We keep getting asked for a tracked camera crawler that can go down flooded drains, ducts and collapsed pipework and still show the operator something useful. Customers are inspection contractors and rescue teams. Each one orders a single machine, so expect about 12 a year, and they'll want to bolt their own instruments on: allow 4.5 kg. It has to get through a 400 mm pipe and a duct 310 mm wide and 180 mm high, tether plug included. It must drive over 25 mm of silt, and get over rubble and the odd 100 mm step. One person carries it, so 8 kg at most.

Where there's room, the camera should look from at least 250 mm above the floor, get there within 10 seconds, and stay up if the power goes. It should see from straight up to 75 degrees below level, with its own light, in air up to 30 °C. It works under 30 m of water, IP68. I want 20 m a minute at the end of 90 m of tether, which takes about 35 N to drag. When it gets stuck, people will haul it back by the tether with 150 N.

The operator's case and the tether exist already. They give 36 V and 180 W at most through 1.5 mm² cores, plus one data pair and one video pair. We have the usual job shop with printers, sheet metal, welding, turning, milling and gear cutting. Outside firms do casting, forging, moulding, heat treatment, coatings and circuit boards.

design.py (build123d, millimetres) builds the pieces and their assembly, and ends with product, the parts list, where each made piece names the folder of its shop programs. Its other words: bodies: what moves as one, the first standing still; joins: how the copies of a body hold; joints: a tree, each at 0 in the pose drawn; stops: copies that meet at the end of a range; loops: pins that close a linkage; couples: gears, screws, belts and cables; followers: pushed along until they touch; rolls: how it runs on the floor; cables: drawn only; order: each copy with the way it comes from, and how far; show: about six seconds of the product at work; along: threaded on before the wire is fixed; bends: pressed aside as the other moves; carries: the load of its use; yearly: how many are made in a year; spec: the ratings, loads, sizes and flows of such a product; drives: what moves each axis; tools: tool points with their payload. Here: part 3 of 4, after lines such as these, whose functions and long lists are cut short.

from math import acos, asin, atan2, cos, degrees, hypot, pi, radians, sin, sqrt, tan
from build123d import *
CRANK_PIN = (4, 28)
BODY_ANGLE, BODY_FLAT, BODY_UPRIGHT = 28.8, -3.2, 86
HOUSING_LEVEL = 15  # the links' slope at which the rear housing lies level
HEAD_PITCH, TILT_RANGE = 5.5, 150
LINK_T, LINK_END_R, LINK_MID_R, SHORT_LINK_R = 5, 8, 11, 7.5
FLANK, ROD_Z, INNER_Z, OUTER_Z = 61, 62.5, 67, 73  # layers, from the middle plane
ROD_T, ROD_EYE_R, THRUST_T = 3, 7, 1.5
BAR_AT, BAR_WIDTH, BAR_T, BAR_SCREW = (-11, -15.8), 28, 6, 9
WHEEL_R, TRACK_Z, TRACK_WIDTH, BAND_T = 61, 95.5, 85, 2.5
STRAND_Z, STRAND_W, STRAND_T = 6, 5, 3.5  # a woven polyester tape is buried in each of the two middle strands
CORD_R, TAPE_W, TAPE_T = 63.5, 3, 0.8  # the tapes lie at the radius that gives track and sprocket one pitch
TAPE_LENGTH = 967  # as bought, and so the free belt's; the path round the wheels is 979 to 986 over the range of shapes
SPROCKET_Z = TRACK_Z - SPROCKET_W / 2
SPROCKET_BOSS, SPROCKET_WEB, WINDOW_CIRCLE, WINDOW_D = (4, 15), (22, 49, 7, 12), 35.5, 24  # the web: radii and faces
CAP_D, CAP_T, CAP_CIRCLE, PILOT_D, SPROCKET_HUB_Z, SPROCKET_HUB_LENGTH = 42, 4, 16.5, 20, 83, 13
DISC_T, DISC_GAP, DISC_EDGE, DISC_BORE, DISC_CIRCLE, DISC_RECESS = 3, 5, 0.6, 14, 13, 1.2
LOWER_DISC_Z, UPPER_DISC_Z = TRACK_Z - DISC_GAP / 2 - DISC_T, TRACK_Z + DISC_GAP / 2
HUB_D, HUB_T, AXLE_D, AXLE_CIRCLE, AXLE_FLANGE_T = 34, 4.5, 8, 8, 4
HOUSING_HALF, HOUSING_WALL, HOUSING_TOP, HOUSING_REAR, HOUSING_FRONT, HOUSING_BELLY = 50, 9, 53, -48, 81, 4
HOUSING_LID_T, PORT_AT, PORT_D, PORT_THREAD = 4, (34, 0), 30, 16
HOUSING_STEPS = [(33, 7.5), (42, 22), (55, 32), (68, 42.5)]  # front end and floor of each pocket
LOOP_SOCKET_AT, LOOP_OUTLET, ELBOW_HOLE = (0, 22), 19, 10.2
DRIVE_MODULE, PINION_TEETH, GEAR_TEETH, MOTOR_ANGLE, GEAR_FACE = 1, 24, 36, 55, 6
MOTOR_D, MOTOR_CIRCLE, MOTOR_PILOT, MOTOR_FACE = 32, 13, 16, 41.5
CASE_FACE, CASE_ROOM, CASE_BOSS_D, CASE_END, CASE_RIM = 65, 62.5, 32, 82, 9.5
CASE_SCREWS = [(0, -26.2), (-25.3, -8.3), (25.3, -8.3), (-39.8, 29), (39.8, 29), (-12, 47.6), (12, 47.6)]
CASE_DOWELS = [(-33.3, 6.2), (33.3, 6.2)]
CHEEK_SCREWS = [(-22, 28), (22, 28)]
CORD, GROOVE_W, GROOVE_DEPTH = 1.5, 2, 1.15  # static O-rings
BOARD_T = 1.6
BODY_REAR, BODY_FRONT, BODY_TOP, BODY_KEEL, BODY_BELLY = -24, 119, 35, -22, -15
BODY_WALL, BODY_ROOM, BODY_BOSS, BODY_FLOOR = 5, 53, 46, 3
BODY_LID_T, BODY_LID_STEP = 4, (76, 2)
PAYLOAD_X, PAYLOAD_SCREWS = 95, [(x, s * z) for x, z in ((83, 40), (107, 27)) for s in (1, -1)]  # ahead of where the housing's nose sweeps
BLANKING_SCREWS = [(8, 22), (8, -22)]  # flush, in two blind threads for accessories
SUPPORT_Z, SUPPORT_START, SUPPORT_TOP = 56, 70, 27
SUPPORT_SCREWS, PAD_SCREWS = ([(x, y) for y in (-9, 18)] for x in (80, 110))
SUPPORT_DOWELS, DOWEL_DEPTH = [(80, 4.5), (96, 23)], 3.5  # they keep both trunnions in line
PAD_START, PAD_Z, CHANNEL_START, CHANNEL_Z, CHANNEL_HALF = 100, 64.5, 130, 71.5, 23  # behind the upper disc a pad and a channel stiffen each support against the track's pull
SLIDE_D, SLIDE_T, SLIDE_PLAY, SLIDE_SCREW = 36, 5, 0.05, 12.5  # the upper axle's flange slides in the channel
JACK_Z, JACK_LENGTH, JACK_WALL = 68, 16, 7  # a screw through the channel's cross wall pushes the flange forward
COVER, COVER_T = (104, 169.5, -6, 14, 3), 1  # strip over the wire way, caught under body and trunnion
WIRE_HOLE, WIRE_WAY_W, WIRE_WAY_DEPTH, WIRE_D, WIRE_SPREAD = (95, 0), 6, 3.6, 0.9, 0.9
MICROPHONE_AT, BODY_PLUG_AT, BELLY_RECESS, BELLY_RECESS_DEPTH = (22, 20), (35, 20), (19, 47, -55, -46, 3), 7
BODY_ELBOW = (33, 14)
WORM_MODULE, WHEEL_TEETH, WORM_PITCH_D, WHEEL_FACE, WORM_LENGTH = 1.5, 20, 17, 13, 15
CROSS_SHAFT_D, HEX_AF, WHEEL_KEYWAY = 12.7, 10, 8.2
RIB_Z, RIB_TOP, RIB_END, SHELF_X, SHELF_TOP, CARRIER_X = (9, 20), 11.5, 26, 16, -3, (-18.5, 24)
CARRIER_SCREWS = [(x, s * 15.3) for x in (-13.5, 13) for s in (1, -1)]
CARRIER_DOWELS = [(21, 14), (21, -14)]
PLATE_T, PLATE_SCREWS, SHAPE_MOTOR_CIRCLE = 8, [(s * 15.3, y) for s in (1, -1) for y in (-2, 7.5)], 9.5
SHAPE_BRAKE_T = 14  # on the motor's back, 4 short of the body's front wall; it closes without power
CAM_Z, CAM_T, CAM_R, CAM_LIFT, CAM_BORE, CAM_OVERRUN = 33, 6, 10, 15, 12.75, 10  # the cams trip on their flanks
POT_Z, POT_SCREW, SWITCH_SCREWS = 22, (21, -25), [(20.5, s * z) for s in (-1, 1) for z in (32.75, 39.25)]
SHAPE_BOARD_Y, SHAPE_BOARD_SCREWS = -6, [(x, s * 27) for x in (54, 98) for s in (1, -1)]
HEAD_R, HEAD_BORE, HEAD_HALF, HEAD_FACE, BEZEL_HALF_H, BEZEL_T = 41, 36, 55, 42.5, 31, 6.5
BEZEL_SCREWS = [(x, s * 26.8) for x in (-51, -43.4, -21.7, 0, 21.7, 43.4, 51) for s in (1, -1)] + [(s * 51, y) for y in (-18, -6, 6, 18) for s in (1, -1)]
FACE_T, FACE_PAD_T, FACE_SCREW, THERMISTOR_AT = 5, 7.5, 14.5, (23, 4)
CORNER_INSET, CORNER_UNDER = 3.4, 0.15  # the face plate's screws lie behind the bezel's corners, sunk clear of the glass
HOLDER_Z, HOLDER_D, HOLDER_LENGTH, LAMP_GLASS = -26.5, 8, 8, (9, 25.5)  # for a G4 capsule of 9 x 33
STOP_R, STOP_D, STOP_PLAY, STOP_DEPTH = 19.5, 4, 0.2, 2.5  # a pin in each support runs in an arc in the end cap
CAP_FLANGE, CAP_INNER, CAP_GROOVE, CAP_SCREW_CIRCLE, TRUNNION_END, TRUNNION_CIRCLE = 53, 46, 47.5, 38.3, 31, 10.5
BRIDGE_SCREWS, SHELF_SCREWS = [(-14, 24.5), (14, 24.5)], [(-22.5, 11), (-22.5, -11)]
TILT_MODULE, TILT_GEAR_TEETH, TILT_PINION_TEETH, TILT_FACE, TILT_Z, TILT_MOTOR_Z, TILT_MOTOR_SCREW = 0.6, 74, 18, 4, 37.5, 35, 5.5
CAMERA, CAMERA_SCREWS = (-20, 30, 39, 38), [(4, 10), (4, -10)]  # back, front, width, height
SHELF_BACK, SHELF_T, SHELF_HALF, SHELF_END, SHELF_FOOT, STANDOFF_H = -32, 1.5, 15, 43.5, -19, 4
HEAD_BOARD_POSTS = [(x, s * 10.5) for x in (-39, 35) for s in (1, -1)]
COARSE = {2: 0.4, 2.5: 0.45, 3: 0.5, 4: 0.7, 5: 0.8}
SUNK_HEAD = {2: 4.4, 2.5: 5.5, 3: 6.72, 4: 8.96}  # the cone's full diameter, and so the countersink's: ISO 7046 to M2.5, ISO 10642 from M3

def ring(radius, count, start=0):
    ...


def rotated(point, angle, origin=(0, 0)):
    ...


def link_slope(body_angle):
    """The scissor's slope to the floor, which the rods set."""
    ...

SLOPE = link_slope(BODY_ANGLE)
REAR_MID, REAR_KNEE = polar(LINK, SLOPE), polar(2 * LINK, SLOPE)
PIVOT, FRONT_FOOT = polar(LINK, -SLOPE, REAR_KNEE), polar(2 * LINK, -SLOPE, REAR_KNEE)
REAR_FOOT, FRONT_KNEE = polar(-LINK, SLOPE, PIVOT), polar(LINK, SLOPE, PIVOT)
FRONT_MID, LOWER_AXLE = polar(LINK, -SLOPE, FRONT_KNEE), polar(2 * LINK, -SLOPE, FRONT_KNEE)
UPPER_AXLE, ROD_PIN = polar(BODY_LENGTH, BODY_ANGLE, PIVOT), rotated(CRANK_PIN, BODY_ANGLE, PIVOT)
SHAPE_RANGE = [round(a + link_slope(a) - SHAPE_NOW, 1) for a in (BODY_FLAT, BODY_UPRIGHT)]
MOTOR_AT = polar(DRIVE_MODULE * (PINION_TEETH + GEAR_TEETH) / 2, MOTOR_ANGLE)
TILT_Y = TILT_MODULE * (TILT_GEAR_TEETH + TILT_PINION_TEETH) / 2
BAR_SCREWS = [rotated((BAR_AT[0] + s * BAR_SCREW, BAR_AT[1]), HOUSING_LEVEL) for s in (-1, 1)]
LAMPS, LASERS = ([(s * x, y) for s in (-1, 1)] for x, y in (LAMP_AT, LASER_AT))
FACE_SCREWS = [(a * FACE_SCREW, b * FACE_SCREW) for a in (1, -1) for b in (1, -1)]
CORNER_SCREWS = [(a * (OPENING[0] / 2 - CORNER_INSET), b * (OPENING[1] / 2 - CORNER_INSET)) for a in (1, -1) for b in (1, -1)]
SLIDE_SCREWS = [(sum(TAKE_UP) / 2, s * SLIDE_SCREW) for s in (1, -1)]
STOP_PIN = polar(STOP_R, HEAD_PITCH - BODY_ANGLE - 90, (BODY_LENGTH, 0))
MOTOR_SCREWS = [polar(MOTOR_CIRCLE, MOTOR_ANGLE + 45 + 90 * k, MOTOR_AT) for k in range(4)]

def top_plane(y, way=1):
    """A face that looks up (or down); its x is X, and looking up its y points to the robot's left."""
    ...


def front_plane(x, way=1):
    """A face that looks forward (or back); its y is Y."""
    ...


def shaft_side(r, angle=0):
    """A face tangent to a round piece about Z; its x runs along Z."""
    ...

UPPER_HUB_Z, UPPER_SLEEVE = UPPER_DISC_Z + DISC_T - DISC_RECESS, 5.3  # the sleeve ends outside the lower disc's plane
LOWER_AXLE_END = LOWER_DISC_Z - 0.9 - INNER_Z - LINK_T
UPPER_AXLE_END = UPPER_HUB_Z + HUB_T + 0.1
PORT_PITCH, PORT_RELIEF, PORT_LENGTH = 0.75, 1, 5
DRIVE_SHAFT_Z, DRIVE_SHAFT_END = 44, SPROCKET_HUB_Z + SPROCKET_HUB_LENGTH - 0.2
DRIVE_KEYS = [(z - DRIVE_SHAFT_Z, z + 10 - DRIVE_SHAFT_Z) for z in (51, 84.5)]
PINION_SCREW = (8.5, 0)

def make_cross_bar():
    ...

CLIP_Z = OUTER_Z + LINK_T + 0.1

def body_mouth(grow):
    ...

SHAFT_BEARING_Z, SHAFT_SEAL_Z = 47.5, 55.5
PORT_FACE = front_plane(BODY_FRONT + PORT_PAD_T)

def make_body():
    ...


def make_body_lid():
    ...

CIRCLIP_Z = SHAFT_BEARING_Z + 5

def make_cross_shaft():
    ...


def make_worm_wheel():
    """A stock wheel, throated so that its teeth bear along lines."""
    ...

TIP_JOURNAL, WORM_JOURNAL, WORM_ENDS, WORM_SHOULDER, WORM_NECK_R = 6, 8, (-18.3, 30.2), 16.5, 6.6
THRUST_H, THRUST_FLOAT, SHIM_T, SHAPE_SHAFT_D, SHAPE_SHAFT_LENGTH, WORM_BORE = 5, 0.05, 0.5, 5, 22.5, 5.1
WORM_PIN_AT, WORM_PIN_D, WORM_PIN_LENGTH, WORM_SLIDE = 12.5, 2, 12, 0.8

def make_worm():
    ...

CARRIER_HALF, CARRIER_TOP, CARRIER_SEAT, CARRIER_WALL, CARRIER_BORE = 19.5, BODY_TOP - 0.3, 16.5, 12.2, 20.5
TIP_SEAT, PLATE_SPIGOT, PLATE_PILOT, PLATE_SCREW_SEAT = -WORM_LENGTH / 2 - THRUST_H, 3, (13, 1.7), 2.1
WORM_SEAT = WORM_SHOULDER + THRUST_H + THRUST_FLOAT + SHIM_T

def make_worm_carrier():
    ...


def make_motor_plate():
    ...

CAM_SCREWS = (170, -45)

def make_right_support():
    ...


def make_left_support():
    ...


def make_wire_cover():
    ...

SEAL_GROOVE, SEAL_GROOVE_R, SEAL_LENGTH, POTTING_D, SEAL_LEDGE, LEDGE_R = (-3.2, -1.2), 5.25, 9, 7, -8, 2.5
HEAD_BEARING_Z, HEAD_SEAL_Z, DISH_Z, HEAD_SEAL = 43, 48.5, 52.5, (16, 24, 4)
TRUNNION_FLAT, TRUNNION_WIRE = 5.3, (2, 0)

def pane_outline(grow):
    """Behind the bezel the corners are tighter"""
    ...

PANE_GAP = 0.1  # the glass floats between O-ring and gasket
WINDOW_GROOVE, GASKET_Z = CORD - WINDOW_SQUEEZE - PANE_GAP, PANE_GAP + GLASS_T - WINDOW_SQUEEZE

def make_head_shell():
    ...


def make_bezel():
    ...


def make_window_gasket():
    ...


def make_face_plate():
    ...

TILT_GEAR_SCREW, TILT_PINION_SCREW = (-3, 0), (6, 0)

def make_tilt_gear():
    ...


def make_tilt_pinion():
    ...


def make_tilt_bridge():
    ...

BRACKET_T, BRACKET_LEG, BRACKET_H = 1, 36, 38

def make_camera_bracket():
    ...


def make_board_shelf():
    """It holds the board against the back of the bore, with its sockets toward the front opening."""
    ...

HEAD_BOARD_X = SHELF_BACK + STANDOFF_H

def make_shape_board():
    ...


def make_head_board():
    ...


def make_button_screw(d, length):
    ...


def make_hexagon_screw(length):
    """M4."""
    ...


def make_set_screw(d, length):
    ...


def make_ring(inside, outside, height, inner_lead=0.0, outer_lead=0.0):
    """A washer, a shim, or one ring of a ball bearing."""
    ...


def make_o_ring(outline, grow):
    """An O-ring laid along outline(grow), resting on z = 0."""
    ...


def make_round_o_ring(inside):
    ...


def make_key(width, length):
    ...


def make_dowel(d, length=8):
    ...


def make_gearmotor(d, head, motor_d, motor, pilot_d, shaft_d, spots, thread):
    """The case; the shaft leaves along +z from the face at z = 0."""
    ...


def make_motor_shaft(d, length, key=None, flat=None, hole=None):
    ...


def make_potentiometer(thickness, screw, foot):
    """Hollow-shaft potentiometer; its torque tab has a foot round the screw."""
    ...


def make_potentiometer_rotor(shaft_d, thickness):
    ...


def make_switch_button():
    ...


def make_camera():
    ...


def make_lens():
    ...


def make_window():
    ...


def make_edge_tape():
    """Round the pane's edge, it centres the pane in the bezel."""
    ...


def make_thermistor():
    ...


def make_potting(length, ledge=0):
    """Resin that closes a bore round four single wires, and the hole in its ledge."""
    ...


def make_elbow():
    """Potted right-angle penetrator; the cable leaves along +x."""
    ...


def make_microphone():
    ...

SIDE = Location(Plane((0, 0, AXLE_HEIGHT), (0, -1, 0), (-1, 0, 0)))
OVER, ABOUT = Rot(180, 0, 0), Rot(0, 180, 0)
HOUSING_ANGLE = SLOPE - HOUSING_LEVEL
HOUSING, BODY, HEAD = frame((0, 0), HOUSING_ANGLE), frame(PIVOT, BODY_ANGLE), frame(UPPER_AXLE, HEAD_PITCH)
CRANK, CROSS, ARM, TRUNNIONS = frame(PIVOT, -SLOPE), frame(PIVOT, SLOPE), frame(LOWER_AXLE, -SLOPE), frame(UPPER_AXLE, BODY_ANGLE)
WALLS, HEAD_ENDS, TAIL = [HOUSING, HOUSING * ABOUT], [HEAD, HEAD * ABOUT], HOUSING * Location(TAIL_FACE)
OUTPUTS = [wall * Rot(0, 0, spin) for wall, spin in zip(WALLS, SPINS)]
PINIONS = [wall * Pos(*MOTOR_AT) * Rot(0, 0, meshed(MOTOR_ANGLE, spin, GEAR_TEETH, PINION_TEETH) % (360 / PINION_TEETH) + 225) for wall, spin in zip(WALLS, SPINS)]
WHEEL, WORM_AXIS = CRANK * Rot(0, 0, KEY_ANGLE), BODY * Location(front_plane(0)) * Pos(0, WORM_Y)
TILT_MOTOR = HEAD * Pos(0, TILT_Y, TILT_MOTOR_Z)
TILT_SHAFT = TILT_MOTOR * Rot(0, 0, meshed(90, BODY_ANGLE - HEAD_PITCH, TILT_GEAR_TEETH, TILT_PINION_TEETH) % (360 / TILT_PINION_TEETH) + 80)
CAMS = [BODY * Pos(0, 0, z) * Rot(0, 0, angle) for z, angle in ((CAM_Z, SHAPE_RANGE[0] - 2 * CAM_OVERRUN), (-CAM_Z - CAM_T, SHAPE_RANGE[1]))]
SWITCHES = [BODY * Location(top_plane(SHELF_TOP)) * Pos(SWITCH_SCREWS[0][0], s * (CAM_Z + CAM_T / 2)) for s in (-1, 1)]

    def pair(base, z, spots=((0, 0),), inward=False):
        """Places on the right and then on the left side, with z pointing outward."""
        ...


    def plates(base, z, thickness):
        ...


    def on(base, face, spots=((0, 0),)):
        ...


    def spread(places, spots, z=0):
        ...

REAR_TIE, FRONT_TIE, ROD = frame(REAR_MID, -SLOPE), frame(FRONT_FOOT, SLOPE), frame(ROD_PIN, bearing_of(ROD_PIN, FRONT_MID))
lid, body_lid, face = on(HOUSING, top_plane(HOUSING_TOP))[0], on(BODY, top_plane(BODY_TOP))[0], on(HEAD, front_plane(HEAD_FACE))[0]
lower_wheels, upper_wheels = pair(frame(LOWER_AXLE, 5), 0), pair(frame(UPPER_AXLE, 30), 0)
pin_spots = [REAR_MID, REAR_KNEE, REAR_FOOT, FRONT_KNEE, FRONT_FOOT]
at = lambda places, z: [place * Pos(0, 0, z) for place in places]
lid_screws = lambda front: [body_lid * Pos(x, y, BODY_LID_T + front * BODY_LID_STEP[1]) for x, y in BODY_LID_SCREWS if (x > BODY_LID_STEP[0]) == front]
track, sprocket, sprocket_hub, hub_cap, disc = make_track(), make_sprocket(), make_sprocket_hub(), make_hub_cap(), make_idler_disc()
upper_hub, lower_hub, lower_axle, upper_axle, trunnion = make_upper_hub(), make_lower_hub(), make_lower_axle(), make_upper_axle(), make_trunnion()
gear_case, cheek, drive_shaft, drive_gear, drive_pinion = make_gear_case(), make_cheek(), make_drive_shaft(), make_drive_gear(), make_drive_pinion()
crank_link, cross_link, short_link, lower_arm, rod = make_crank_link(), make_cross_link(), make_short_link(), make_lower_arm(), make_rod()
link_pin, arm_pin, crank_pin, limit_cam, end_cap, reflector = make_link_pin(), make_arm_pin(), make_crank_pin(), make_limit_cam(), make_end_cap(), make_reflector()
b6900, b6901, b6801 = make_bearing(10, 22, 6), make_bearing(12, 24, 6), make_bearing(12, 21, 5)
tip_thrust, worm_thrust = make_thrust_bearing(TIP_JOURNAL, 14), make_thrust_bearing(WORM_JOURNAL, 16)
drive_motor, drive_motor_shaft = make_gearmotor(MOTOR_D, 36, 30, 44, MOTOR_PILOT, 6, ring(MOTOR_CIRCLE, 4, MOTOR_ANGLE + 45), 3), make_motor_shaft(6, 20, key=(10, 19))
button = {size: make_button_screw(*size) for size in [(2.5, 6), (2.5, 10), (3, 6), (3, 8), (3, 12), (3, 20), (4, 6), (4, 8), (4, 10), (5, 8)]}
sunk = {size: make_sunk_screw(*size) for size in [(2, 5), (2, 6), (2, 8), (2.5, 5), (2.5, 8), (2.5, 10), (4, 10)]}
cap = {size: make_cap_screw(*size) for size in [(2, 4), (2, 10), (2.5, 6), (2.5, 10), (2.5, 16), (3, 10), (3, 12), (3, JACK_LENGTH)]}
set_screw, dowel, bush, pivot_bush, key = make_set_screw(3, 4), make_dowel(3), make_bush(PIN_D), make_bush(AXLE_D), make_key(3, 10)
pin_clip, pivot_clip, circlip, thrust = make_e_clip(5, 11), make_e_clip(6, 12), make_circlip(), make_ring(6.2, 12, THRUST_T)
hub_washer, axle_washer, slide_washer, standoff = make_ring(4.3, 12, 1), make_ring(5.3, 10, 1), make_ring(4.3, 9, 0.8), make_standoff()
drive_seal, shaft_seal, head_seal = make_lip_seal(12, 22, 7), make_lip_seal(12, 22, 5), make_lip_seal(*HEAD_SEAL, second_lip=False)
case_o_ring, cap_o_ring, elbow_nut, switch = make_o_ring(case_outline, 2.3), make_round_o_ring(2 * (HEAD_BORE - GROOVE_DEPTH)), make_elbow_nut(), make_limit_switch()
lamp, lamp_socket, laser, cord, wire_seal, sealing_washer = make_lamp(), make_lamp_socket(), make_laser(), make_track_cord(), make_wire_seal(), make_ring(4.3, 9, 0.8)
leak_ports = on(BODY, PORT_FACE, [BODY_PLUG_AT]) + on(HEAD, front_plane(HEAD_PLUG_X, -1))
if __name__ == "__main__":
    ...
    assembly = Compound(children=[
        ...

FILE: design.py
        *[p * Rot(0, 0, 30) * OVER * elbow_nut for p in on(HOUSING, top_plane(HOUSING_STEPS[0][1], -1), [LOOP_SOCKET_AT])],  # Elbow nut
        *[p * gear_case for p in at(WALLS, HOUSING_HALF)],  # Gear case
        *[p * case_o_ring for p in at(WALLS, HOUSING_HALF + GROOVE_DEPTH - CORD)],  # Case O-ring
        *[p * button[3, 20] for p in spread(WALLS, CASE_SCREWS, CASE_FACE)],  # Case screw
        *[p * dowel for p in spread(WALLS, CASE_DOWELS, HOUSING_HALF - 4)],  # Case dowel
        *[p * cheek for p in plates(HOUSING, OUTER_Z, LINK_T)],  # Cheek
        *[p * button[4, 10] for p in spread(WALLS, CHEEK_SCREWS, OUTER_Z + LINK_T)],  # Cheek screw
        *[p * drive_motor for p in spread(WALLS, [MOTOR_AT], MOTOR_FACE)],  # Drive motor
        *[p * drive_motor_shaft for p in at(PINIONS, MOTOR_FACE)],  # Drive motor shaft
        *[p * cap[3, 10] for p in spread(WALLS, MOTOR_SCREWS, HOUSING_HALF - 3.5)],  # Drive motor screw
        *[p * drive_pinion for p in at(PINIONS, HOUSING_HALF + 1)],  # Drive pinion
        *[p * Location(shaft_side(6.99, 180)) * Pos(*PINION_SCREW) * set_screw for p in at(PINIONS, HOUSING_HALF + 1)],  # Pinion screw
        *[p * drive_shaft for p in at(OUTPUTS, DRIVE_SHAFT_Z)],  # Drive shaft
        *[p * drive_gear for p in at(OUTPUTS, HOUSING_HALF + 1)],  # Drive gear
        *[p * Location(shaft_side(3.2)) * Pos(start, 0) * key for p in at(OUTPUTS, DRIVE_SHAFT_Z) for start, _ in DRIVE_KEYS],  # Drive key
        *[p * b6900[0] for p in at(WALLS, DRIVE_SHAFT_Z)],  # Wall bearing inner
        *[p * b6900[1] for p in at(WALLS, DRIVE_SHAFT_Z)],  # Wall bearing outer
        *[p * b6901[0] for p in at(WALLS, OUTER_Z - 6)],  # Case bearing inner
        *[p * b6901[1] for p in at(WALLS, OUTER_Z - 6)],  # Case bearing outer
        *[p * drive_seal for p in at(WALLS, CASE_END - 7.5)],  # Drive seal
        *[p * sprocket_hub for p in at(OUTPUTS, SPROCKET_HUB_Z)],  # Sprocket hub
        *[p * hub_washer for p in at(OUTPUTS, SPROCKET_HUB_Z + SPROCKET_HUB_LENGTH)],  # Hub washer
        *[p * button[4, 8] for p in at(OUTPUTS, SPROCKET_HUB_Z + SPROCKET_HUB_LENGTH + 1)],  # Hub screw
        *[p * sprocket for p in at(OUTPUTS, SPROCKET_Z)],  # Sprocket
        *[p * hub_cap for p in at(OUTPUTS, SPROCKET_Z + SPROCKET_BOSS[1])],  # Hub cap
        *[p * button[3, 20] for p in spread(OUTPUTS, ring(CAP_CIRCLE, 6), SPROCKET_Z + SPROCKET_BOSS[1] + CAP_T)],  # Sprocket screw
        *[SIDE * Pos(0, 0, s * TRACK_Z) * track for s in (1, -1)],  # Track
        *[SIDE * Pos(0, 0, s * TRACK_Z + z) * cord for s in (1, -1) for z in (STRAND_Z, -STRAND_Z)],  # Track cord
        *[p * crank_link for p in plates(CRANK, INNER_Z, LINK_T)],  # Crank link
        *[p * cross_link for p in plates(CROSS, OUTER_Z, LINK_T)],  # Cross link
        *[p * short_link for p in plates(REAR_TIE, INNER_Z, LINK_T) + plates(FRONT_TIE, OUTER_Z, LINK_T)],  # Short link
        *[p * lower_arm for p in plates(ARM, INNER_Z, LINK_T)],  # Lower arm
        *[p * rod for p in plates(ROD, ROD_Z, ROD_T)],  # Rod
        ARM * Rot(0, 0, HOUSING_LEVEL) * Pos(*BAR_AT) * make_cross_bar(),  # Cross bar-1
        *[p * button[3, 12] for p in pair(ARM, INNER_Z + LINK_T, BAR_SCREWS)],  # Bar screw
        *[p * link_pin for p in pair(SIDE, INNER_Z, pin_spots)],  # Link pin
        *[p * arm_pin for p in pair(SIDE, ROD_Z, [FRONT_MID])],  # Arm pin
        *[p * crank_pin for p in pair(BODY, FLANK, [CRANK_PIN])],  # Crank pin
        *[p * pin_clip for p in pair(SIDE, CLIP_Z, pin_spots + [FRONT_MID])],  # Pin clip
        *[p * bush for p in pair(SIDE, INNER_Z + LINK_T, pin_spots[:4])],  # Inner bush
        *[p * bush for p in pair(SIDE, OUTER_Z, [FRONT_FOOT, FRONT_MID], inward=True)],  # Outer bush
        *[p * pivot_bush for p in pair(CROSS, OUTER_Z, inward=True)],  # Pivot bush
        *[p * pivot_clip for p in pair(CRANK, CLIP_Z)],  # Pivot clip
        *[p * thrust for p in pair(BODY, FLANK, [CRANK_PIN]) + pair(SIDE, ROD_Z + ROD_T, [FRONT_MID])],  # Thrust washer
        *[p * lower_axle for p in pair(ARM, INNER_Z + LINK_T)],  # Lower axle
        *[p * button[3, 8] for p in pair(ARM, INNER_Z, ring(AXLE_CIRCLE, 4), inward=True)],  # Axle screw
        *[p * lower_hub for p in at(lower_wheels, LOWER_DISC_Z)],  # Lower hub
        *[p * upper_hub for p in at(upper_wheels, UPPER_HUB_Z)],  # Upper hub
        *[p * disc for p in at(lower_wheels, LOWER_DISC_Z) + at(upper_wheels, UPPER_DISC_Z)],  # Idler disc
        *[p * button[2.5, 6] for p in spread(lower_wheels, ring(DISC_CIRCLE, 4), LOWER_DISC_Z + DISC_T - DISC_RECESS) + [q * OVER for q in spread(upper_wheels, ring(DISC_CIRCLE, 4), UPPER_DISC_Z)]],  # Disc screw
        *[p * axle_washer for p in pair(ARM, INNER_Z + LINK_T + LOWER_AXLE_END) + pair(TRUNNIONS, UPPER_AXLE_END)],  # Idler washer
        *[p * button[5, 8] for p in pair(ARM, INNER_Z + LINK_T + LOWER_AXLE_END + 1) + pair(TRUNNIONS, UPPER_AXLE_END + 1)],  # Idler screw
        BODY * make_body(),  # Body-1
        body_lid * make_body_lid(),  # Body lid-1
        body_lid * Pos(0, 0, -GROOVE_DEPTH) * make_o_ring(body_mouth, 2),  # Body O-ring-1
        *[p * sunk[2.5, 8] for p in lid_screws(False)],  # Body lid screw
        *[p * sunk[2.5, 10] for p in lid_screws(True)],  # Long lid screw
        *[p * button[3, 6] for p in spread([body_lid], PAYLOAD_SCREWS, BODY_LID_T + BODY_LID_STEP[1])],  # Payload screw
        *[p * sunk[2.5, 5] for p in spread([body_lid], BLANKING_SCREWS, BODY_LID_T)],  # Blanking screw
        *[p * Rot(0, 0, 180) * make_elbow() for p in on(BODY, front_plane(BODY_REAR, -1), [BODY_ELBOW])],  # Elbow
        *[p * Rot(0, 0, 30) * OVER * elbow_nut for p in on(BODY, front_plane(BODY_REAR + BODY_WALL, -1), [BODY_ELBOW])],  # Elbow nut
        *[p * make_microphone() for p in on(BODY, PORT_FACE, [MICROPHONE_AT])],  # Microphone
        *[p * sealing_washer for p in leak_ports],  # Sealing washer
        *[p * button[4, 6] for p in at(leak_ports, 0.8)],  # Leak test plug
        WHEEL * make_cross_shaft(),  # Cross shaft-1
        WHEEL * Location(shaft_side(CROSS_SHAFT_D / 2 - 2.5)) * Pos(-7, 0) * make_key(4, 14),  # Wheel key-1
        WHEEL * make_worm_wheel(),  # Worm wheel-1
        *[p * b6801[0] for p in pair(BODY, SHAFT_BEARING_Z)],  # Shaft bearing inner
        *[p * b6801[1] for p in pair(BODY, SHAFT_BEARING_Z)],  # Shaft bearing outer
        *[p * circlip for p in pair(BODY, CIRCLIP_Z)],  # Circlip
        *[p * shaft_seal for p in pair(BODY, SHAFT_SEAL_Z)],  # Shaft seal
        *[p * limit_cam for p in CAMS],  # Limit cam
        *[p * Location(shaft_side(CROSS_SHAFT_D / 2 + 4, angle)) * Pos(CAM_T / 2, 0) * set_screw for p, angle in zip(CAMS, CAM_SCREWS)],  # Cam screw
        *[p * switch for p in SWITCHES],  # Limit switch
        *[p * make_switch_button() for p in SWITCHES],  # Switch button
        *[p * cap[2, 10] for p in on(BODY, top_plane(SHELF_TOP + 5.8), SWITCH_SCREWS)],  # Switch screw
        BODY * Pos(0, 0, POT_Z) * make_potentiometer(6, (POT_SCREW[0], SHELF_TOP), 0),  # Shape potentiometer-1
        BODY * Pos(0, 0, POT_Z) * make_potentiometer_rotor(CROSS_SHAFT_D, 6),  # Shape potentiometer rotor-1
        *[p * cap[2.5, 6] for p in on(BODY, top_plane(SHELF_TOP + 2), [POT_SCREW])],  # Shape potentiometer screw
        BODY * make_worm_carrier(),  # Worm carrier-1
        *[p * cap[3, 10] for p in on(BODY, top_plane(CARRIER_SEAT), CARRIER_SCREWS)],  # Carrier screw
        *[p * dowel for p in on(BODY, top_plane(RIB_TOP - 4), CARRIER_DOWELS)],  # Carrier dowel
        WORM_AXIS * make_worm(),  # Worm-1
        WORM_AXIS * Location(shaft_side(-WORM_PIN_LENGTH / 2, 90)) * Pos(WORM_PIN_AT, 0) * make_dowel(WORM_PIN_D, WORM_PIN_LENGTH),  # Worm pin-1
        WORM_AXIS * Pos(0, 0, -WORM_LENGTH / 2) * OVER * tip_thrust[0],  # Tip bearing inner-1
        WORM_AXIS * Pos(0, 0, -WORM_LENGTH / 2) * OVER * tip_thrust[1],  # Tip bearing outer-1
        WORM_AXIS * Pos(0, 0, CARRIER_X[0] - 0.1) * make_ring(TIP_JOURNAL + 0.03, 10, 6, outer_lead=0.3),  # Tip needle bearing-1
        WORM_AXIS * Pos(0, 0, WORM_SHOULDER + THRUST_FLOAT) * worm_thrust[0],  # Worm bearing inner-1
        WORM_AXIS * Pos(0, 0, WORM_SHOULDER + THRUST_FLOAT) * worm_thrust[1],  # Worm bearing outer-1
        WORM_AXIS * Pos(0, 0, WORM_SEAT - SHIM_T) * make_ring(10, 16, SHIM_T),  # Worm shim-1
        WORM_AXIS * Pos(0, 0, WORM_SEAT + 0.2) * make_ring(WORM_JOURNAL + 0.03, 12, 8, outer_lead=0.3),  # Worm needle bearing-1
        WORM_AXIS * Pos(0, 0, CARRIER_X[1]) * make_motor_plate(),  # Motor plate-1

        *[p * cap[3, 12] for p in spread([WORM_AXIS], PLATE_SCREWS, CARRIER_X[1] + PLATE_T)],  # Plate screw
        WORM_AXIS * Pos(0, 0, CARRIER_X[1] + PLATE_T) * OVER * make_gearmotor(22, 32, 21, 32 + SHAPE_BRAKE_T, PLATE_PILOT[0], SHAPE_SHAFT_D, ring(SHAPE_MOTOR_CIRCLE, 4, 45), 2),  # Shape motor-1
        WORM_AXIS * Pos(0, 0, CARRIER_X[1] + PLATE_T) * Rot(0, 0, 90) * OVER * make_motor_shaft(SHAPE_SHAFT_D, SHAPE_SHAFT_LENGTH, hole=CARRIER_X[1] + PLATE_T - WORM_PIN_AT),  # Shape motor shaft-1
        *[p * OVER * cap[2, 10] for p in spread([WORM_AXIS], ring(SHAPE_MOTOR_CIRCLE, 4, 45), CARRIER_X[1] + PLATE_SCREW_SEAT)],  # Shape motor screw
        *[p * make_shape_board() for p in on(BODY, top_plane(SHAPE_BOARD_Y))],  # Shape board
        *[p * button[2.5, 6] for p in on(BODY, top_plane(SHAPE_BOARD_Y + BOARD_T), SHAPE_BOARD_SCREWS)],  # Shape board screw
        BODY * Pos(0, 0, SUPPORT_Z) * make_right_support(),  # Right support-1
        BODY * Pos(0, 0, -SUPPORT_Z) * make_left_support(),  # Left support-1
        *[p * make_dowel(STOP_D) for p in pair(BODY, FLANK - 8, [STOP_PIN])],  # Stop pin
        *[p * wire_seal for p in pair(BODY, SUPPORT_Z, [WIRE_HOLE])],  # Wire seal
        *[p * make_round_o_ring(2 * SEAL_GROOVE_R) for p in pair(BODY, SUPPORT_Z + sum(SEAL_GROOVE) / 2, [WIRE_HOLE])],  # Seal O-ring
        *[p * make_potting(-SEAL_LEDGE - 0.5, SEAL_LENGTH + SEAL_LEDGE) for p in pair(BODY, SUPPORT_Z + SEAL_LEDGE, [WIRE_HOLE])],  # Seal potting
        *[p * make_wire_cover() for p in plates(BODY, SUPPORT_Z + 0.1, COVER_T)],  # Wire cover
        *[p * Location(shaft_side(3, 180)) * Pos(*TRUNNION_WIRE) * make_ring(2.6, 3.7, 4) for p in pair(TRUNNIONS, SUPPORT_Z)],  # Trunnion grommet
        *[p * make_potting(9) for p in pair(TRUNNIONS, CAP_FLANGE - 9)],  # Trunnion potting
        *[p * sunk[4, 10] for p in pair(BODY, FLANK, SUPPORT_SCREWS)],  # Support screw
        *[p * button[4, 10] for p in pair(BODY, FLANK, PAD_SCREWS)],  # Pad screw
        *[p * dowel for p in pair(BODY, SUPPORT_Z - DOWEL_DEPTH, SUPPORT_DOWELS)],  # Support dowel
        *[p * upper_axle for p in pair(TRUNNIONS, PAD_Z)],  # Upper axle
        *[p * slide_washer for p in pair(TRUNNIONS, PAD_Z + SLIDE_T, SLIDE_SCREWS)],  # Slide washer
        *[p * make_hexagon_screw(12) for p in pair(TRUNNIONS, PAD_Z + SLIDE_T + 0.8, SLIDE_SCREWS)],  # Slide screw
        *[p * cap[3, JACK_LENGTH] for p in on(TRUNNIONS, front_plane(-SLIDE_D / 2 - JACK_LENGTH, -1), [(JACK_Z, 0), (-JACK_Z, 0)])],  # Jack screw
        *[p * trunnion for p in pair(TRUNNIONS, SUPPORT_Z)],  # Trunnion
        *[p * button[3, 8] for p in pair(TRUNNIONS, FLANK, ring(TRUNNION_CIRCLE, 4, 45))],  # Trunnion screw
        HEAD * make_head_shell(),  # Head shell-1
        *[p * end_cap for p in at(HEAD_ENDS, CAP_FLANGE)],  # End cap
        *[p * cap_o_ring for p in at(HEAD_ENDS, CAP_GROOVE + GROOVE_W / 2)],  # Cap O-ring
        *[p * sunk[2, 6] for p in spread(HEAD_ENDS, ring(CAP_SCREW_CIRCLE, 6, 30), HEAD_HALF)],  # End cap screw
        *[p * b6801[0] for p in at(HEAD_ENDS, HEAD_BEARING_Z)],  # Head bearing inner
        *[p * b6801[1] for p in at(HEAD_ENDS, HEAD_BEARING_Z)],  # Head bearing outer
        *[p * head_seal for p in at(HEAD_ENDS, HEAD_SEAL_Z)],  # Head seal
        TRUNNIONS * Pos(0, 0, TILT_Z) * make_tilt_gear(),  # Tilt gear-1
        TRUNNIONS * Pos(0, 0, TILT_Z) * Location(shaft_side(TRUNNION_FLAT + 3)) * Pos(*TILT_GEAR_SCREW) * make_set_screw(3, 3),  # Tilt gear screw-1
        HEAD * Pos(0, 0, TILT_MOTOR_Z) * make_tilt_bridge(),  # Tilt bridge-1
        *[p * OVER * cap[2.5, 16] for p in spread([HEAD], BRIDGE_SCREWS, TILT_MOTOR_Z)],  # Bridge screw
        TILT_MOTOR * make_gearmotor(16, 26, 15.6, 26, 5, 3, ring(TILT_MOTOR_SCREW, 2), 2),  # Tilt motor-1
        TILT_SHAFT * make_motor_shaft(3, 10.5, flat=4),  # Tilt motor shaft-1
        *[p * sunk[2, 5] for p in spread([TILT_MOTOR], ring(TILT_MOTOR_SCREW, 2), 2)],  # Tilt motor screw
        TILT_SHAFT * Pos(0, 0, TILT_Z - TILT_MOTOR_Z) * make_tilt_pinion(),  # Tilt pinion-1
        TILT_SHAFT * Pos(0, 0, TILT_Z - TILT_MOTOR_Z) * Location(shaft_side(4)) * Pos(*TILT_PINION_SCREW) * make_set_screw(2, 3),  # Tilt pinion screw-1
        HEAD * Pos(0, 0, 1.2 - HEAD_BEARING_Z) * make_potentiometer(4, BRIDGE_SCREWS[0], CAP_INNER - HEAD_BEARING_Z + 1.2),  # Tilt potentiometer-1
        HEAD * Pos(0, 0, 1.2 - HEAD_BEARING_Z) * make_potentiometer_rotor(11.98, 4),  # Tilt potentiometer rotor-1
        HEAD * Pos(*BRIDGE_SCREWS[0], 2.7 - HEAD_BEARING_Z) * cap[2.5, 10],  # Tilt potentiometer screw-1
        HEAD * make_board_shelf(),  # Board shelf-1
        *[p * cap[2.5, 6] for p in spread([HEAD], SHELF_SCREWS, SHELF_T - CAP_INNER)],  # Shelf screw
        *[p * standoff for p in on(HEAD, front_plane(SHELF_BACK), HEAD_BOARD_POSTS)],  # Standoff
        *[p * make_head_board() for p in on(HEAD, front_plane(HEAD_BOARD_X))],  # Head board
        *[p * make_button_screw(2.5, 5) for p in on(HEAD, front_plane(HEAD_BOARD_X + BOARD_T), HEAD_BOARD_POSTS)],  # Head board screw
        face * make_face_plate(),  # Face plate-1
        *[p * sunk[2, 8] for p in spread([face], CORNER_SCREWS, -CORNER_UNDER)],  # Face screw
        face * Pos(-THERMISTOR_AT[0], THERMISTOR_AT[1], -FACE_T) * make_thermistor(),  # Thermistor-1
        face * Pos(0, 0, -FACE_PAD_T) * make_camera_bracket(),  # Camera bracket-1
        *[p * OVER * cap[2, 4] for p in spread([face], FACE_SCREWS, -FACE_PAD_T - BRACKET_T)],  # Bracket screw
        face * Pos(0, 0, -HEAD_FACE) * make_camera(),  # Camera-1
        face * Pos(0, 0, 36 - HEAD_FACE) * make_lens(),  # Camera lens-1
        *[p * cap[2, 4] for p in pair(HEAD, CAMERA[2] / 2 + BRACKET_T, CAMERA_SCREWS)],  # Camera screw
        face * Pos(0, 0, 40.5 - HEAD_FACE) * make_ring(27, 31.6, 3),  # Glare ring-1
        *[p * reflector for p in spread([face], LAMPS)],  # Reflector
        *[p * lamp_socket for p in spread([face], LAMPS, HOLDER_Z)],  # Lamp socket
        *[p * lamp for p in spread([face], LAMPS, HOLDER_Z)],  # Lamp
        *[p * laser for p in spread([face], LASERS)],  # Laser
        face * Pos(0, 0, -WINDOW_GROOVE) * make_o_ring(pane_outline, 1.3),  # Window O-ring-1
        face * Pos(0, 0, PANE_GAP) * make_window(),  # Window-1
        face * Pos(0, 0, PANE_GAP + 0.5) * make_edge_tape(),  # Edge tape-1
        face * Pos(0, 0, GASKET_Z) * make_window_gasket(),  # Window gasket-1
        face * make_bezel(),  # Bezel-1
        *[p * button[2.5, 10] for p in spread([face], BEZEL_SCREWS, BEZEL_T)],  # Bezel screw
    ])


def point(place, x=0.0, y=0.0, z=0.0):
    return [round(v, 4) for v in (place * Pos(x, y, z)).position]


def way(place, x, y, z):
    return [round(b - a, 4) for a, b in zip(place.position, (place * Pos(x, y, z)).position)]


def named(name, first, last=None):
    return [f"{name}-{n}" for n in range(first, (last or first) + 1)]


def of_side(side, **counts):
    """The copies on the right (0) or left (1) side, from the number of each piece on one side."""
    return [copy for name, n in counts.items() for copy in named(name.replace("_", " ").replace("O ring", "O-ring"), side * n + 1, side * n + n)]


def made(name, material, finish, *threads):
    return {name: {"folder": name.lower().replace(" ", "_"), "material": material, "finish": finish, **({"threads": list(threads)} if threads else {})}}


def bought(name, finish, material, grams, *threads):
    return {"bought": name, "finish": finish, "material": material, "grams": grams, **({"threads": list(threads)} if threads else {})}


def thread(d, pitch, start, end, male=True, at=(0, 0)):
    return {"male": male, "d": d, "pitch": pitch, "from": [*at, start], "to": [*at, end]}


def sunk_screw(d, length):
    return bought(f"ISO 7046 countersunk screw M{d}x{length} A4", "stainless steel", STAINLESS, round(0.0065 * d * d * length, 2), thread(d, COARSE[d], (d - SUNK_HEAD[d]) / 2, -length))


def gearmotor(name, shaft, rating, grams, shaft_grams, spots, d):
    holes = [thread(d, COARSE[d], 0, -2.2 * d, False, spot) for spot in spots]
    return {name: bought(rating, "black steel", "steel", grams, *holes), shaft: bought(rating, "steel", "steel", shaft_grams)}


def hinge(name, on, at, z=0, moves=None, **more):
    return {"name": name, "type": "hinge", "on": on, "moves": moves or name, "at": point(SIDE, *at, z), "axis": RIGHT, **more}


def put(copies, source=None, travel=30):
    """One step; a name without a number stands for the first copy."""
    listed = [c if c[0] == "@" or c[-1].isdigit() else f"{c}-1" for c in ([copies] if isinstance(copies, str) else copies)]
    return {"put": listed, **({"from": source, "travel": travel} if source else {})}


def laid(copy, how):
    return {"put": [copy], "in_place": how}


def built(name, first, *steps):
    return {"group": name, "steps": [put(first), *steps]}


def races(name, n=1):
    return [f"{name} bearing {race}-{n}" for race in ("inner", "outer")]


ALUMINIUM, STAINLESS, ACETAL, BRONZE, GEAR_STEEL = "aluminium 6061-T6", "stainless steel 316", "acetal (POM)", "phosphor bronze", "alloy steel 42CrMo4"
ANODISED, BLACK, RUBBER = "#b9bb48 anodised aluminium", "#262626 plastic", "black rubber"
RIGHT, UP, DOWN, AHEAD, BACK = way(SIDE, 0, 0, 1), (0, 1, 0), (0, -1, 0), (1, 0, 0), (-1, 0, 0)
SIDES = [(0, 1, "right"), (1, -1, "left")]

# Screws and set screws go in with medium thread locker; gears, seals and O-rings are greased; the face plate lies on thermal paste.
PIECES = {
    **{k: v for name in ["Rear housing", "Housing lid", "Gear case", "Cheek", "Sprocket hub", "Hub cap", "Crank link", "Cross link", "Short link", "Lower arm", "Cross bar", "Body", "Body lid",
                         "Right support", "Left support", "Head shell", "End cap", "Face plate", "Bezel"] for k, v in made(name, ALUMINIUM, ANODISED).items()},
    **made("Port cap", ALUMINIUM, ANODISED, thread(PORT_THREAD, PORT_PITCH, -PORT_RELIEF, -PORT_LENGTH)),
    **{k: v for name in ["Worm carrier", "Motor plate", "Limit cam", "Tilt bridge", "Reflector"] for k, v in made(name, ALUMINIUM, "aluminium").items()},
    **{k: v for name in ["Drive shaft", "Cross shaft", "Lower axle", "Upper axle", "Trunnion", "Rod", "Wire seal"] for k, v in made(name, STAINLESS, "stainless steel").items()},
    **{k: v for name in ["Link pin", "Arm pin", "Crank pin", "Lower hub", "Upper hub"] for k, v in made(name, BRONZE, "bronze").items()},
    **{k: v for name in ["Drive gear", "Drive pinion", "Tilt pinion"] for k, v in made(name, GEAR_STEEL, "steel").items()},
    **made("Worm", "case-hardening steel 16MnCr5", "steel"),
    **{k: v for name in ["Sprocket", "Idler disc"] for k, v in made(name, ACETAL, BLACK).items()},
    **{k: v for name in ["Drive board", "Shape board", "Head board"] for k, v in made(name, "FR4", "green plastic").items()},
    **made("Track", "rubber CR", "#1b2428 rubber"),  # 90 Shore A
    **made("Tilt gear", "brass C360", "brass"),
    **made("Wire cover", STAINLESS, "stainless steel"),
    **made("Camera bracket", "stainless steel 304", "stainless steel"),
    **made("Board shelf", "aluminium 5052-H32", "aluminium"),
    **made("Window gasket", "silicone", RUBBER),
    **{name: {"bought": size, "finish": "stainless steel"} for size, names in {
        "ISO7380 M2.5x5": ["Head board screw"], "ISO7380 M2.5x6": ["Drive board screw", "Shape board screw", "Disc screw"], "ISO7380 M2.5x10": ["Bezel screw"],
        "ISO7380 M3x6": ["Payload screw"], "ISO7380 M3x8": ["Axle screw", "Trunnion screw"], "ISO7380 M3x12": ["Bar screw"], "ISO7380 M3x20": ["Case screw", "Sprocket screw"],
        "ISO7380 M4x6": ["Leak test plug"], "ISO7380 M4x8": ["Hub screw"], "ISO7380 M4x10": ["Cheek screw", "Pad screw"], "ISO7380 M5x8": ["Idler screw"], "ISO10642 M4x10": ["Support screw"],
        "ISO4762 M2x4": ["Bracket screw", "Camera screw"], "ISO4762 M2x10": ["Switch screw", "Shape motor screw"], "ISO4762 M2.5x6": ["Shelf screw", "Shape potentiometer screw"], "ISO4762 M2.5x10": ["Tilt potentiometer screw"],
        "ISO4762 M2.5x16": ["Bridge screw"], "ISO4762 M3x10": ["Drive motor screw", "Carrier screw"], "ISO4762 M3x12": ["Plate screw"], "ISO4762 M3x16": ["Jack screw"], "ISO4017 M4x12": ["Slide screw"],
        "ISO4026 M2x3": ["Tilt pinion screw"], "ISO4026 M3x3": ["Tilt gear screw"], "ISO4026 M3x4": ["Pinion screw", "Cam screw"], "ISO2338 2x12": ["Worm pin"],
        "ISO2338 3x8": ["Case dowel", "Carrier dowel", "Support dowel"], "ISO2338 4x8": ["Stop pin"], "ISO7089 M4": ["Slide washer"], "ISO7089 M5": ["Idler washer"], "DIN6799 5": ["Pin clip"], "DIN6799 6": ["Pivot clip"], "STANDOFF M2.5x4": ["Standoff"]}.items() for name in names},
    **{f"{name} bearing {race}": {"bought": f"BEARING {size}"} for name, size in {"Wall": 6900, "Case": 6901, "Shaft": 6801, "Head": 6801}.items() for race in ("inner", "outer")},
    **{f"{name} bearing {race}": bought(f"ball thrust bearing {size}", "steel", "bearing steel 100Cr6", grams) for name, size in {"Tip": "F6-14M, 6 x 14 x 5, C0 2.4 kN", "Worm": "F8-16M, 8 x 16 x 5, C0 3.5 kN"}.items()
       for race, grams in (("inner", 2.3), ("outer", 1.5))},
    "Worm wheel": bought("throated worm wheel CuSn12, module 1.5, 20 teeth, one start right hand, bore 12.7 with keyway", "bronze", BRONZE, 80),
    "Worm shim": bought("shim rings DIN 988 - 10 x 16, pack of 0.5 chosen to fit", "steel", "steel", 0.5),
    "Tip needle bearing": bought("drawn cup needle bearing HK0606, 6 x 10 x 6", "steel", "bearing steel 100Cr6", 1.5),
    "Worm needle bearing": bought("drawn cup needle bearing HK0808, 8 x 12 x 8", "steel", "bearing steel 100Cr6", 2.7),
    "Track cord": {**bought(f"endless woven polyester tape, CR coated, {TAPE_W} x {TAPE_T} x {TAPE_LENGTH} long, 20 N at 1% of stretch", "black fabric", "polyester fabric", 2.5), "flexible": True},
    "Housing lid screw": sunk_screw(2.5, 8), "Body lid screw": sunk_screw(2.5, 8), "Long lid screw": sunk_screw(2.5, 10), "Panel screw": sunk_screw(2.5, 10),
    "End cap screw": sunk_screw(2, 6), "Face screw": sunk_screw(2, 8), "Tilt motor screw": sunk_screw(2, 5), "Blanking screw": sunk_screw(2.5, 5),
    "Sealing washer": {"bought": "NYLON M4"},
    "Hub washer": bought("washer DIN 9021 - 4.3 A4", "stainless steel", STAINLESS, 0.8),
    "Circlip": {**bought("circlip DIN 471 - 12 x 1", "black steel", "spring steel", 0.5), "flexible": True},
    "Drive key": bought("parallel key DIN 6885 A 3 x 3 x 10 A4", "stainless steel", STAINLESS, 0.7),
    "Wheel key": bought("parallel key DIN 6885 A 4 x 4 x 14", "steel", "steel", 1.6),
    **{name: bought("flanged polymer bush 6 x 8 x 6", "dark grey plastic", ACETAL, 0.3) for name in ("Inner bush", "Outer bush")},
    "Pivot bush": bought("flanged polymer bush 8 x 10 x 6", "dark grey plastic", ACETAL, 0.4),
    "Thrust washer": bought("polymer thrust washer 6 x 12 x 1.5", "dark grey plastic", ACETAL, 0.2),
    **{name: bought(f"double lip shaft seal {size} NBR, 5 bar, stainless spring", RUBBER, "rubber NBR", grams) for name, size, grams in [("Drive seal", "12 x 22 x 7", 3), ("Shaft seal", "12 x 22 x 5", 2)]},
    "Head seal": bought("lip shaft seal 16 x 24 x 4 NBR, 5 bar, stainless spring", RUBBER, "rubber NBR", 1.6),
    "Seal O-ring": {"bought": "ORING 10.5x1.5"},
    "Port O-ring": {"bought": "ORING 21.5x1.5"},
    "Cap O-ring": {"bought": "ORING 69.7x1.5"},
    **{name: bought(f"O-ring {size} x 1.5 NBR 70", RUBBER, "rubber NBR", grams) for name, size, grams in [("Housing O-ring", 122, 0.9), ("Body O-ring", 152, 1.1), ("Case O-ring", 69, 0.5)]},
    "Window O-ring": bought("O-ring 83 x 1.5 silicone", RUBBER, "silicone", 0.6),
    **gearmotor("Drive motor", "Drive motor shaft", "planetary gear motor 32 mm, 36 V 27 W, 66:1", 345, 8, ring(MOTOR_CIRCLE, 4, MOTOR_ANGLE + 45), 3),
    **gearmotor("Shape motor", "Shape motor shaft", "planetary gear motor 22 mm, 36 V 12 W, 131:1, with power-off brake 24 V 2 W, 10 mN m, shaft with 2 mm cross hole", 145, 3, ring(SHAPE_MOTOR_CIRCLE, 4, 45), 2),
    **gearmotor("Tilt motor", "Tilt motor shaft", "planetary gear motor 16 mm, 12 V 2 W, 370:1", 42, 1, ring(TILT_MOTOR_SCREW, 2), 2),
    **{name + part: bought(f"hollow-shaft potentiometer 10 k, {d} mm bore", BLACK, "PBT-GF30", grams) for name, d in [("Shape potentiometer", CROSS_SHAFT_D), ("Tilt potentiometer", 12)] for part, grams in [("", 4), (" rotor", 1)]},
    **{name: bought("subminiature limit switch 30 V 1 A", BLACK, "PBT-GF30", grams) for name, grams in [("Limit switch", 1), ("Switch button", 0.1)]},
    "Trunnion grommet": bought("silicone sleeve 2.6 x 3.7 x 4", RUBBER, "silicone", 0.1),
    "Camera": bought("NTSC block camera, 10x zoom, autofocus, 12 V 2.5 W, -20 to 70 C", BLACK, "ABS", 95, *[{"male": False, "d": 2, "pitch": 0.4, "from": [s * CAMERA[2] / 2, -s * y, x], "to": [s * (CAMERA[2] / 2 - 4), -s * y, x]} for s in (1, -1) for x, y in CAMERA_SCREWS]),
    "Camera lens": bought("NTSC block camera, 10x zoom, autofocus, 12 V 2.5 W, -20 to 70 C", "#3a2a30 glass", "glass", 1),
    "Glare ring": bought("silicone foam ring 27 x 31.6 x 3", RUBBER, "foam", 0.2),
    "Lamp": bought("halogen lamp G4 12 V 10 W, 9 x 33", "clear", "glass", 1),
    "Lamp socket": bought("ceramic lamp holder G4", "white plastic", "ceramic", 2),
    "Laser": bought("scaling laser module 12 mm, 5 V 1 mW, -10 to 70 C", "#3a2a22 plastic", "brass C360", 9),
    "Window": bought("toughened glass pane 96 x 48 x 4, ground to 0.1", "clear", "glass", 45),
    "Edge tape": bought("self-adhesive silicone tape 3 x 0.5", RUBBER, "silicone", 0.5),
    "Thermistor": bought("NTC thermistor 10 k, 3 x 6 probe", "brass", "brass C360", 0.3),
    "Trunnion potting": bought("polyurethane potting resin", RUBBER, "rubber", 0.4),
    "Seal potting": bought("polyurethane potting resin", RUBBER, "rubber", 0.3),
    "Microphone": bought("sealed microphone M10 x 1, 5 V, with sealing ring", BLACK, "ABS", 3, thread(10, 1, 0, -9)),
    "Elbow": bought("potted right-angle cable penetrator M10 x 1 with sealing ring", "stainless steel", STAINLESS, 13, thread(10, 1, 0, -9)),
    "Loop socket": bought("underwater bulkhead socket M10 x 1, 6 poles, 3 A, with sealing ring", "stainless steel", STAINLESS, 9, thread(10, 1, 0, -9), thread(12, 1, 3, 11)),
    "Loop plug": bought("underwater right-angle plug M12, 6 poles, 3 A", RUBBER, "TPU", 5),
    "Loop ring": bought("underwater right-angle plug M12, 6 poles, 3 A", "stainless steel", STAINLESS, 5, thread(12, 1, 5, 11.2, False)),
    "Elbow nut": bought("lock nut M10 x 1, 13 across flats", "brass", "brass C360", 1.7, thread(10, 1, 0, 3, False)),
    "Bulkhead connector": bought("underwater bulkhead socket M12 x 1, 6 poles, 8 A, with sealing ring", "stainless steel", STAINLESS, 36, thread(12, 1, 0, -12), thread(20, 1.5, 12, 22)),
    "Tether plug": bought("underwater tether plug, 6 poles, 8 A", "stainless steel", STAINLESS, 95),
    "Locking ring": bought("underwater tether plug, 6 poles, 8 A", "brass", "brass C360", 40, thread(20, 1.5, 13, 21, False)),
    "Plug boot": bought("underwater tether plug, 6 poles, 8 A", RUBBER, "rubber CR", 10),
}

BODIES = {
    "housing": [],
    "crank": ["Crank link-1", "Crank link-2", "Cross shaft-1", "Wheel key-1", "Worm wheel-1", "Shape potentiometer rotor-1", "Inner bush-2", "Inner bush-6", "Link pin-5", "Link pin-10", "Pin clip-5", "Pin clip-11",
              *[c for side in (0, 1) for c in of_side(side, Shaft_bearing_inner=1, Circlip=1, Limit_cam=1, Cam_screw=1, Pivot_clip=1)]],
    "body": ["Body-1", "Body lid-1", "Body O-ring-1", *named("Body lid screw", 1, 6), *named("Long lid screw", 1, 4), *named("Payload screw", 1, 4), *named("Blanking screw", 1, 2), "Elbow-1", "Elbow nut-2", "Microphone-1", "Sealing washer-1", "Leak test plug-1", "Shape potentiometer-1", "Shape potentiometer screw-1",
             "Worm carrier-1", "Tip bearing outer-1", "Worm bearing outer-1", "Worm shim-1", "Tip needle bearing-1", "Worm needle bearing-1", "Motor plate-1", "Shape motor-1", "Shape board-1", "Right support-1", "Left support-1", "Tilt gear-1", "Tilt gear screw-1",
             "Tilt potentiometer rotor-1", "Thrust washer-1", "Thrust washer-2", *named("Idler washer", 3, 4), *named("Idler screw", 3, 4),
             *[c for side in (0, 1) for c in of_side(side, Shaft_bearing_outer=1, Shaft_seal=1, Limit_switch=1, Switch_screw=2, Carrier_screw=2, Carrier_dowel=1, Plate_screw=2, Shape_motor_screw=2, Shape_board_screw=2,
                                                     Trunnion_potting=1, Wire_seal=1, Seal_O_ring=1, Seal_potting=1, Jack_screw=1, Stop_pin=1, Wire_cover=1, Trunnion_grommet=1, Trunnion=1, Trunnion_screw=4, Head_bearing_inner=1, Crank_pin=1,
                                                     Support_screw=2, Pad_screw=2, Support_dowel=2, Upper_axle=1, Slide_washer=2, Slide_screw=2)]],
    "worm": ["Worm-1", "Worm pin-1", "Tip bearing inner-1", "Worm bearing inner-1", "Shape motor shaft-1"],
    "arms": ["Cross bar-1", "Inner bush-4", "Inner bush-8", "Pin clip-6", "Pin clip-12", "Thrust washer-3", "Thrust washer-4",
             *[c for side in (0, 1) for c in of_side(side, Lower_arm=1, Bar_screw=2, Arm_pin=1, Lower_axle=1, Axle_screw=4, Idler_washer=1, Idler_screw=1)]],
    "head": ["Head shell-1", "Tilt bridge-1", "Tilt motor-1", "Tilt potentiometer-1", "Tilt potentiometer screw-1", "Board shelf-1", "Head board-1", "Face plate-1", "Camera bracket-1", "Camera-1",
             "Camera lens-1", "Glare ring-1", "Window O-ring-1", "Window-1", "Edge tape-1", "Window gasket-1", "Bezel-1", "Thermistor-1", "Sealing washer-2", "Leak test plug-2", *named("Bezel screw", 1, len(BEZEL_SCREWS)),
             *[c for side in (0, 1) for c in of_side(side, End_cap=1, Cap_O_ring=1, End_cap_screw=6, Head_bearing_outer=1, Head_seal=1, Bridge_screw=1, Tilt_motor_screw=1, Shelf_screw=1, Standoff=2, Head_board_screw=2,
                                                     Face_screw=2, Bracket_screw=2, Camera_screw=2, Reflector=1, Lamp_socket=1, Lamp=1, Laser=1)]],
    "tilt motor": ["Tilt motor shaft-1", "Tilt pinion-1", "Tilt pinion screw-1"],
}
JOINTS = [
    hinge("crank", "housing", REAR_KNEE, range=[round(2 * (SLOPE - link_slope(a)), 1) for a in (BODY_UPRIGHT, BODY_FLAT)]),
    hinge("shape", "crank", PIVOT, moves="body", range=SHAPE_RANGE),
    hinge("tilt", "body", UPPER_AXLE, moves="head", range=[-TILT_RANGE, TILT_RANGE]),
    {"name": "worm", "type": "hinge", "on": "body", "moves": "worm", "at": point(WORM_AXIS), "axis": way(BODY, *AHEAD)},
    hinge("tilt motor", "head", rotated((0, TILT_Y), HEAD_PITCH, UPPER_AXLE), TILT_Z),
]
JOINS = [["Camera lens-1", "Camera-1", "glue"], ["Edge tape-1", "Window-1", "glue"], ["Thermistor-1", "Face plate-1", "glue"], ["Tip needle bearing-1", "Worm carrier-1", "press"], ["Worm needle bearing-1", "Motor plate-1", "press"],
         ["Worm pin-1", "Shape motor shaft-1", "press"], ["Shape potentiometer rotor-1", "Cross shaft-1", "press"], ["Tilt potentiometer rotor-1", "Trunnion-2", "press"],
         *[[c, "Board shelf-1", "press"] for c in named("Standoff", 1, 4)], *[[c, "Rear housing-1", "press"] for c in named("Case dowel", 1, 4)], *[[c, "Body-1", "press"] for c in named("Carrier dowel", 1, 2) + named("Support dowel", 1, 4)]]
LOOPS = []
COUPLES = [{"follows": "worm", "drive": "shape", "ratio": -WHEEL_TEETH, "between": ["Worm-1", "Worm wheel-1"]},
           {"follows": "tilt motor", "drive": "tilt", "ratio": TILT_GEAR_TEETH / TILT_PINION_TEETH, "between": ["Tilt pinion-1", "Tilt gear-1"]}]
for side, s, hand in SIDES:
    n, pin, clip, inner = side + 1, 5 * side, 6 * side, 4 * side
    BODIES |= {
        f"{hand} drive": of_side(side, Drive_shaft=1, Drive_gear=1, Drive_key=2, Wall_bearing_inner=1, Case_bearing_inner=1, Sprocket_hub=1, Hub_washer=1, Hub_screw=1, Sprocket=1, Hub_cap=1, Sprocket_screw=6),
        f"{hand} motor": of_side(side, Drive_motor_shaft=1, Drive_pinion=1, Pinion_screw=1),
        f"{hand} cross link": [*of_side(side, Cross_link=1, Pivot_bush=1), *named("Link pin", pin + 3, pin + 4), *named("Pin clip", clip + 3, clip + 4)],
        f"{hand} rear tie": [f"Short link-{n}", f"Inner bush-{inner + 1}", f"Inner bush-{inner + 3}"],
        f"{hand} front tie": [f"Short link-{n + 2}", *of_side(side, Outer_bush=2)],
        f"{hand} rod": [f"Rod-{n}"],
        f"{hand} switch": [f"Switch button-{n}"],
        f"{hand} lower idler": of_side(side, Lower_hub=1, Idler_disc=1, Disc_screw=4),
        f"{hand} upper idler": [f"Upper hub-{n}", *of_side(side + 2, Idler_disc=1, Disc_screw=4)],
    }
    JOINTS += [
        hinge(f"{hand} drive", "housing", (0, 0), s * CASE_FACE),
        hinge(f"{hand} motor", "housing", rotated((s * MOTOR_AT[0], MOTOR_AT[1]), HOUSING_ANGLE), s * HOUSING_HALF),
        hinge(f"{hand} cross link", "crank", PIVOT, s * OUTER_Z),
        *([] if side else [hinge("arms", "right cross link", FRONT_KNEE, OUTER_Z)]),
        hinge(f"{hand} rear tie", "housing", REAR_MID, s * OUTER_Z),
        hinge(f"{hand} front tie", "crank", FRONT_FOOT, s * OUTER_Z),
        hinge(f"{hand} rod", "body", ROD_PIN, s * ROD_Z),
        {"name": f"{hand} switch", "type": "slide", "on": "body", "moves": f"{hand} switch", "at": point(SWITCHES[side], -5, 0, 3), "axis": way(BODY, *AHEAD), "range": [0, 0.9]},
        hinge(f"{hand} lower idler", "arms", LOWER_AXLE, s * LOWER_DISC_Z),
        hinge(f"{hand} upper idler", "body", UPPER_AXLE, s * UPPER_DISC_Z),
    ]
    pins = [("rear tie", f"{hand} cross link", REAR_FOOT, OUTER_Z), ("front tie", "arms", FRONT_MID, OUTER_Z), ("rod", "arms", FRONT_MID, ROD_Z), ("cross link", "arms", FRONT_KNEE, OUTER_Z)]
    LOOPS += [{"between": [f"{hand} {link}", other], "at": point(SIDE, *at, s * z), "axis": RIGHT} for link, other, at, z in pins[:3 + side]]
    COUPLES += [{"follows": f"{hand} motor", "drive": f"{hand} drive", "ratio": -GEAR_TEETH / PINION_TEETH, "between": [f"Drive pinion-{n}", f"Drive gear-{n}"]},
                *[{"follows": f"{hand} {level} idler", "drive": f"{hand} drive", "between": [f"Idler disc-{k}", f"Sprocket-{n}"], "belt": f"Track-{n}"} for level, k in (("lower", n), ("upper", n + 2))]]
    JOINS += [[f"{a}-{n}", b if b[-1].isdigit() else f"{b}-{n}", "press"] for a, b in [
        ("Wall bearing inner", "Drive shaft"), ("Case bearing inner", "Drive shaft"), ("Drive seal", "Gear case"),
        ("Shaft bearing inner", "Cross shaft-1"), ("Shaft seal", "Body-1"), ("Crank pin", "Body-1"), ("Pivot bush", "Cross link"),
        ("Head bearing outer", "End cap"), ("Stop pin", f"{hand.title()} support-1"), ("Head seal", "End cap"), ("Reflector", "Face plate-1"), ("Lamp", "Lamp socket"), ("Trunnion grommet", "Trunnion")]]
    JOINS += [[f"Inner bush-{inner + k + 1}", f"{link}-{n}", "press"] for k, link in enumerate(["Short link", "Crank link", "Short link", "Lower arm"])]
    JOINS += [[c, f"Short link-{n + 2}", "press"] for c in of_side(side, Outer_bush=2)]
    JOINS += [[f"Laser-{n}", "Face plate-1", "glue"], [f"Lamp socket-{n}", f"Reflector-{n}", "glue"], [f"Trunnion potting-{n}", f"Trunnion-{n}", "glue"], [f"Seal potting-{n}", f"Wire seal-{n}", "glue"]]  # the lamp holders in ceramic cement
    JOINS += [[c, f"Track-{n}", "overmould"] for c in of_side(side, Track_cord=2)]

OUT, IN = [RIGHT, way(SIDE, 0, 0, -1)], [way(SIDE, 0, 0, -1), RIGHT]
HOUSING_UP, BODY_UP, BODY_AHEAD, BODY_BACK, TAIL_OUT = way(HOUSING, *UP), way(BODY, *UP), way(BODY, *AHEAD), way(BODY, *BACK), way(TAIL, 0, 0, 1)
HEAD_AHEAD, HEAD_BACK = way(HEAD, *AHEAD), way(HEAD, *BACK)


def track_drive(side):
    n, out, hand = side + 1, OUT[side], SIDES[side][2]
    return [put(of_side(side, Drive_motor_screw=4), out), put(f"Drive pinion-{n}", out), put(f"Pinion screw-{n}", way(PINIONS[side], *BACK), 8),
            built(f"{hand} shaft", f"Drive shaft-{n}", put(f"Drive key-{2 * n - 1}", way(OUTPUTS[side], *AHEAD)), put(f"Drive gear-{n}", IN[side]), put(races("Wall", n), IN[side]), put(races("Case", n), out, 50)), put(f"@{hand} shaft", out),
            put(of_side(side, Case_dowel=2), out), built(f"{hand} case", f"Gear case-{n}", put(f"Case O-ring-{n}", IN[side])), put(f"@{hand} case", out, 60), put(of_side(side, Case_screw=7), out), put(f"Drive seal-{n}", out)]


def end_of_head(side, *steps):
    n = side + 1
    return built(f"{SIDES[side][2]} cap", f"End cap-{n}", put(races("Head", n), OUT[side]), put(f"Head seal-{n}", OUT[side]), put(f"Cap O-ring-{n}", IN[side]), put(f"Trunnion-{n}", OUT[side]),
                 put(f"Trunnion grommet-{n}", BODY_BACK, 12), laid(f"Trunnion potting-{n}", "poured"), *steps)


def wire_seal(side):
    n = side + 1
    return built(f"{SIDES[side][2]} seal", f"Wire seal-{n}", put(f"Seal O-ring-{n}", IN[side]), laid(f"Seal potting-{n}", "poured"))
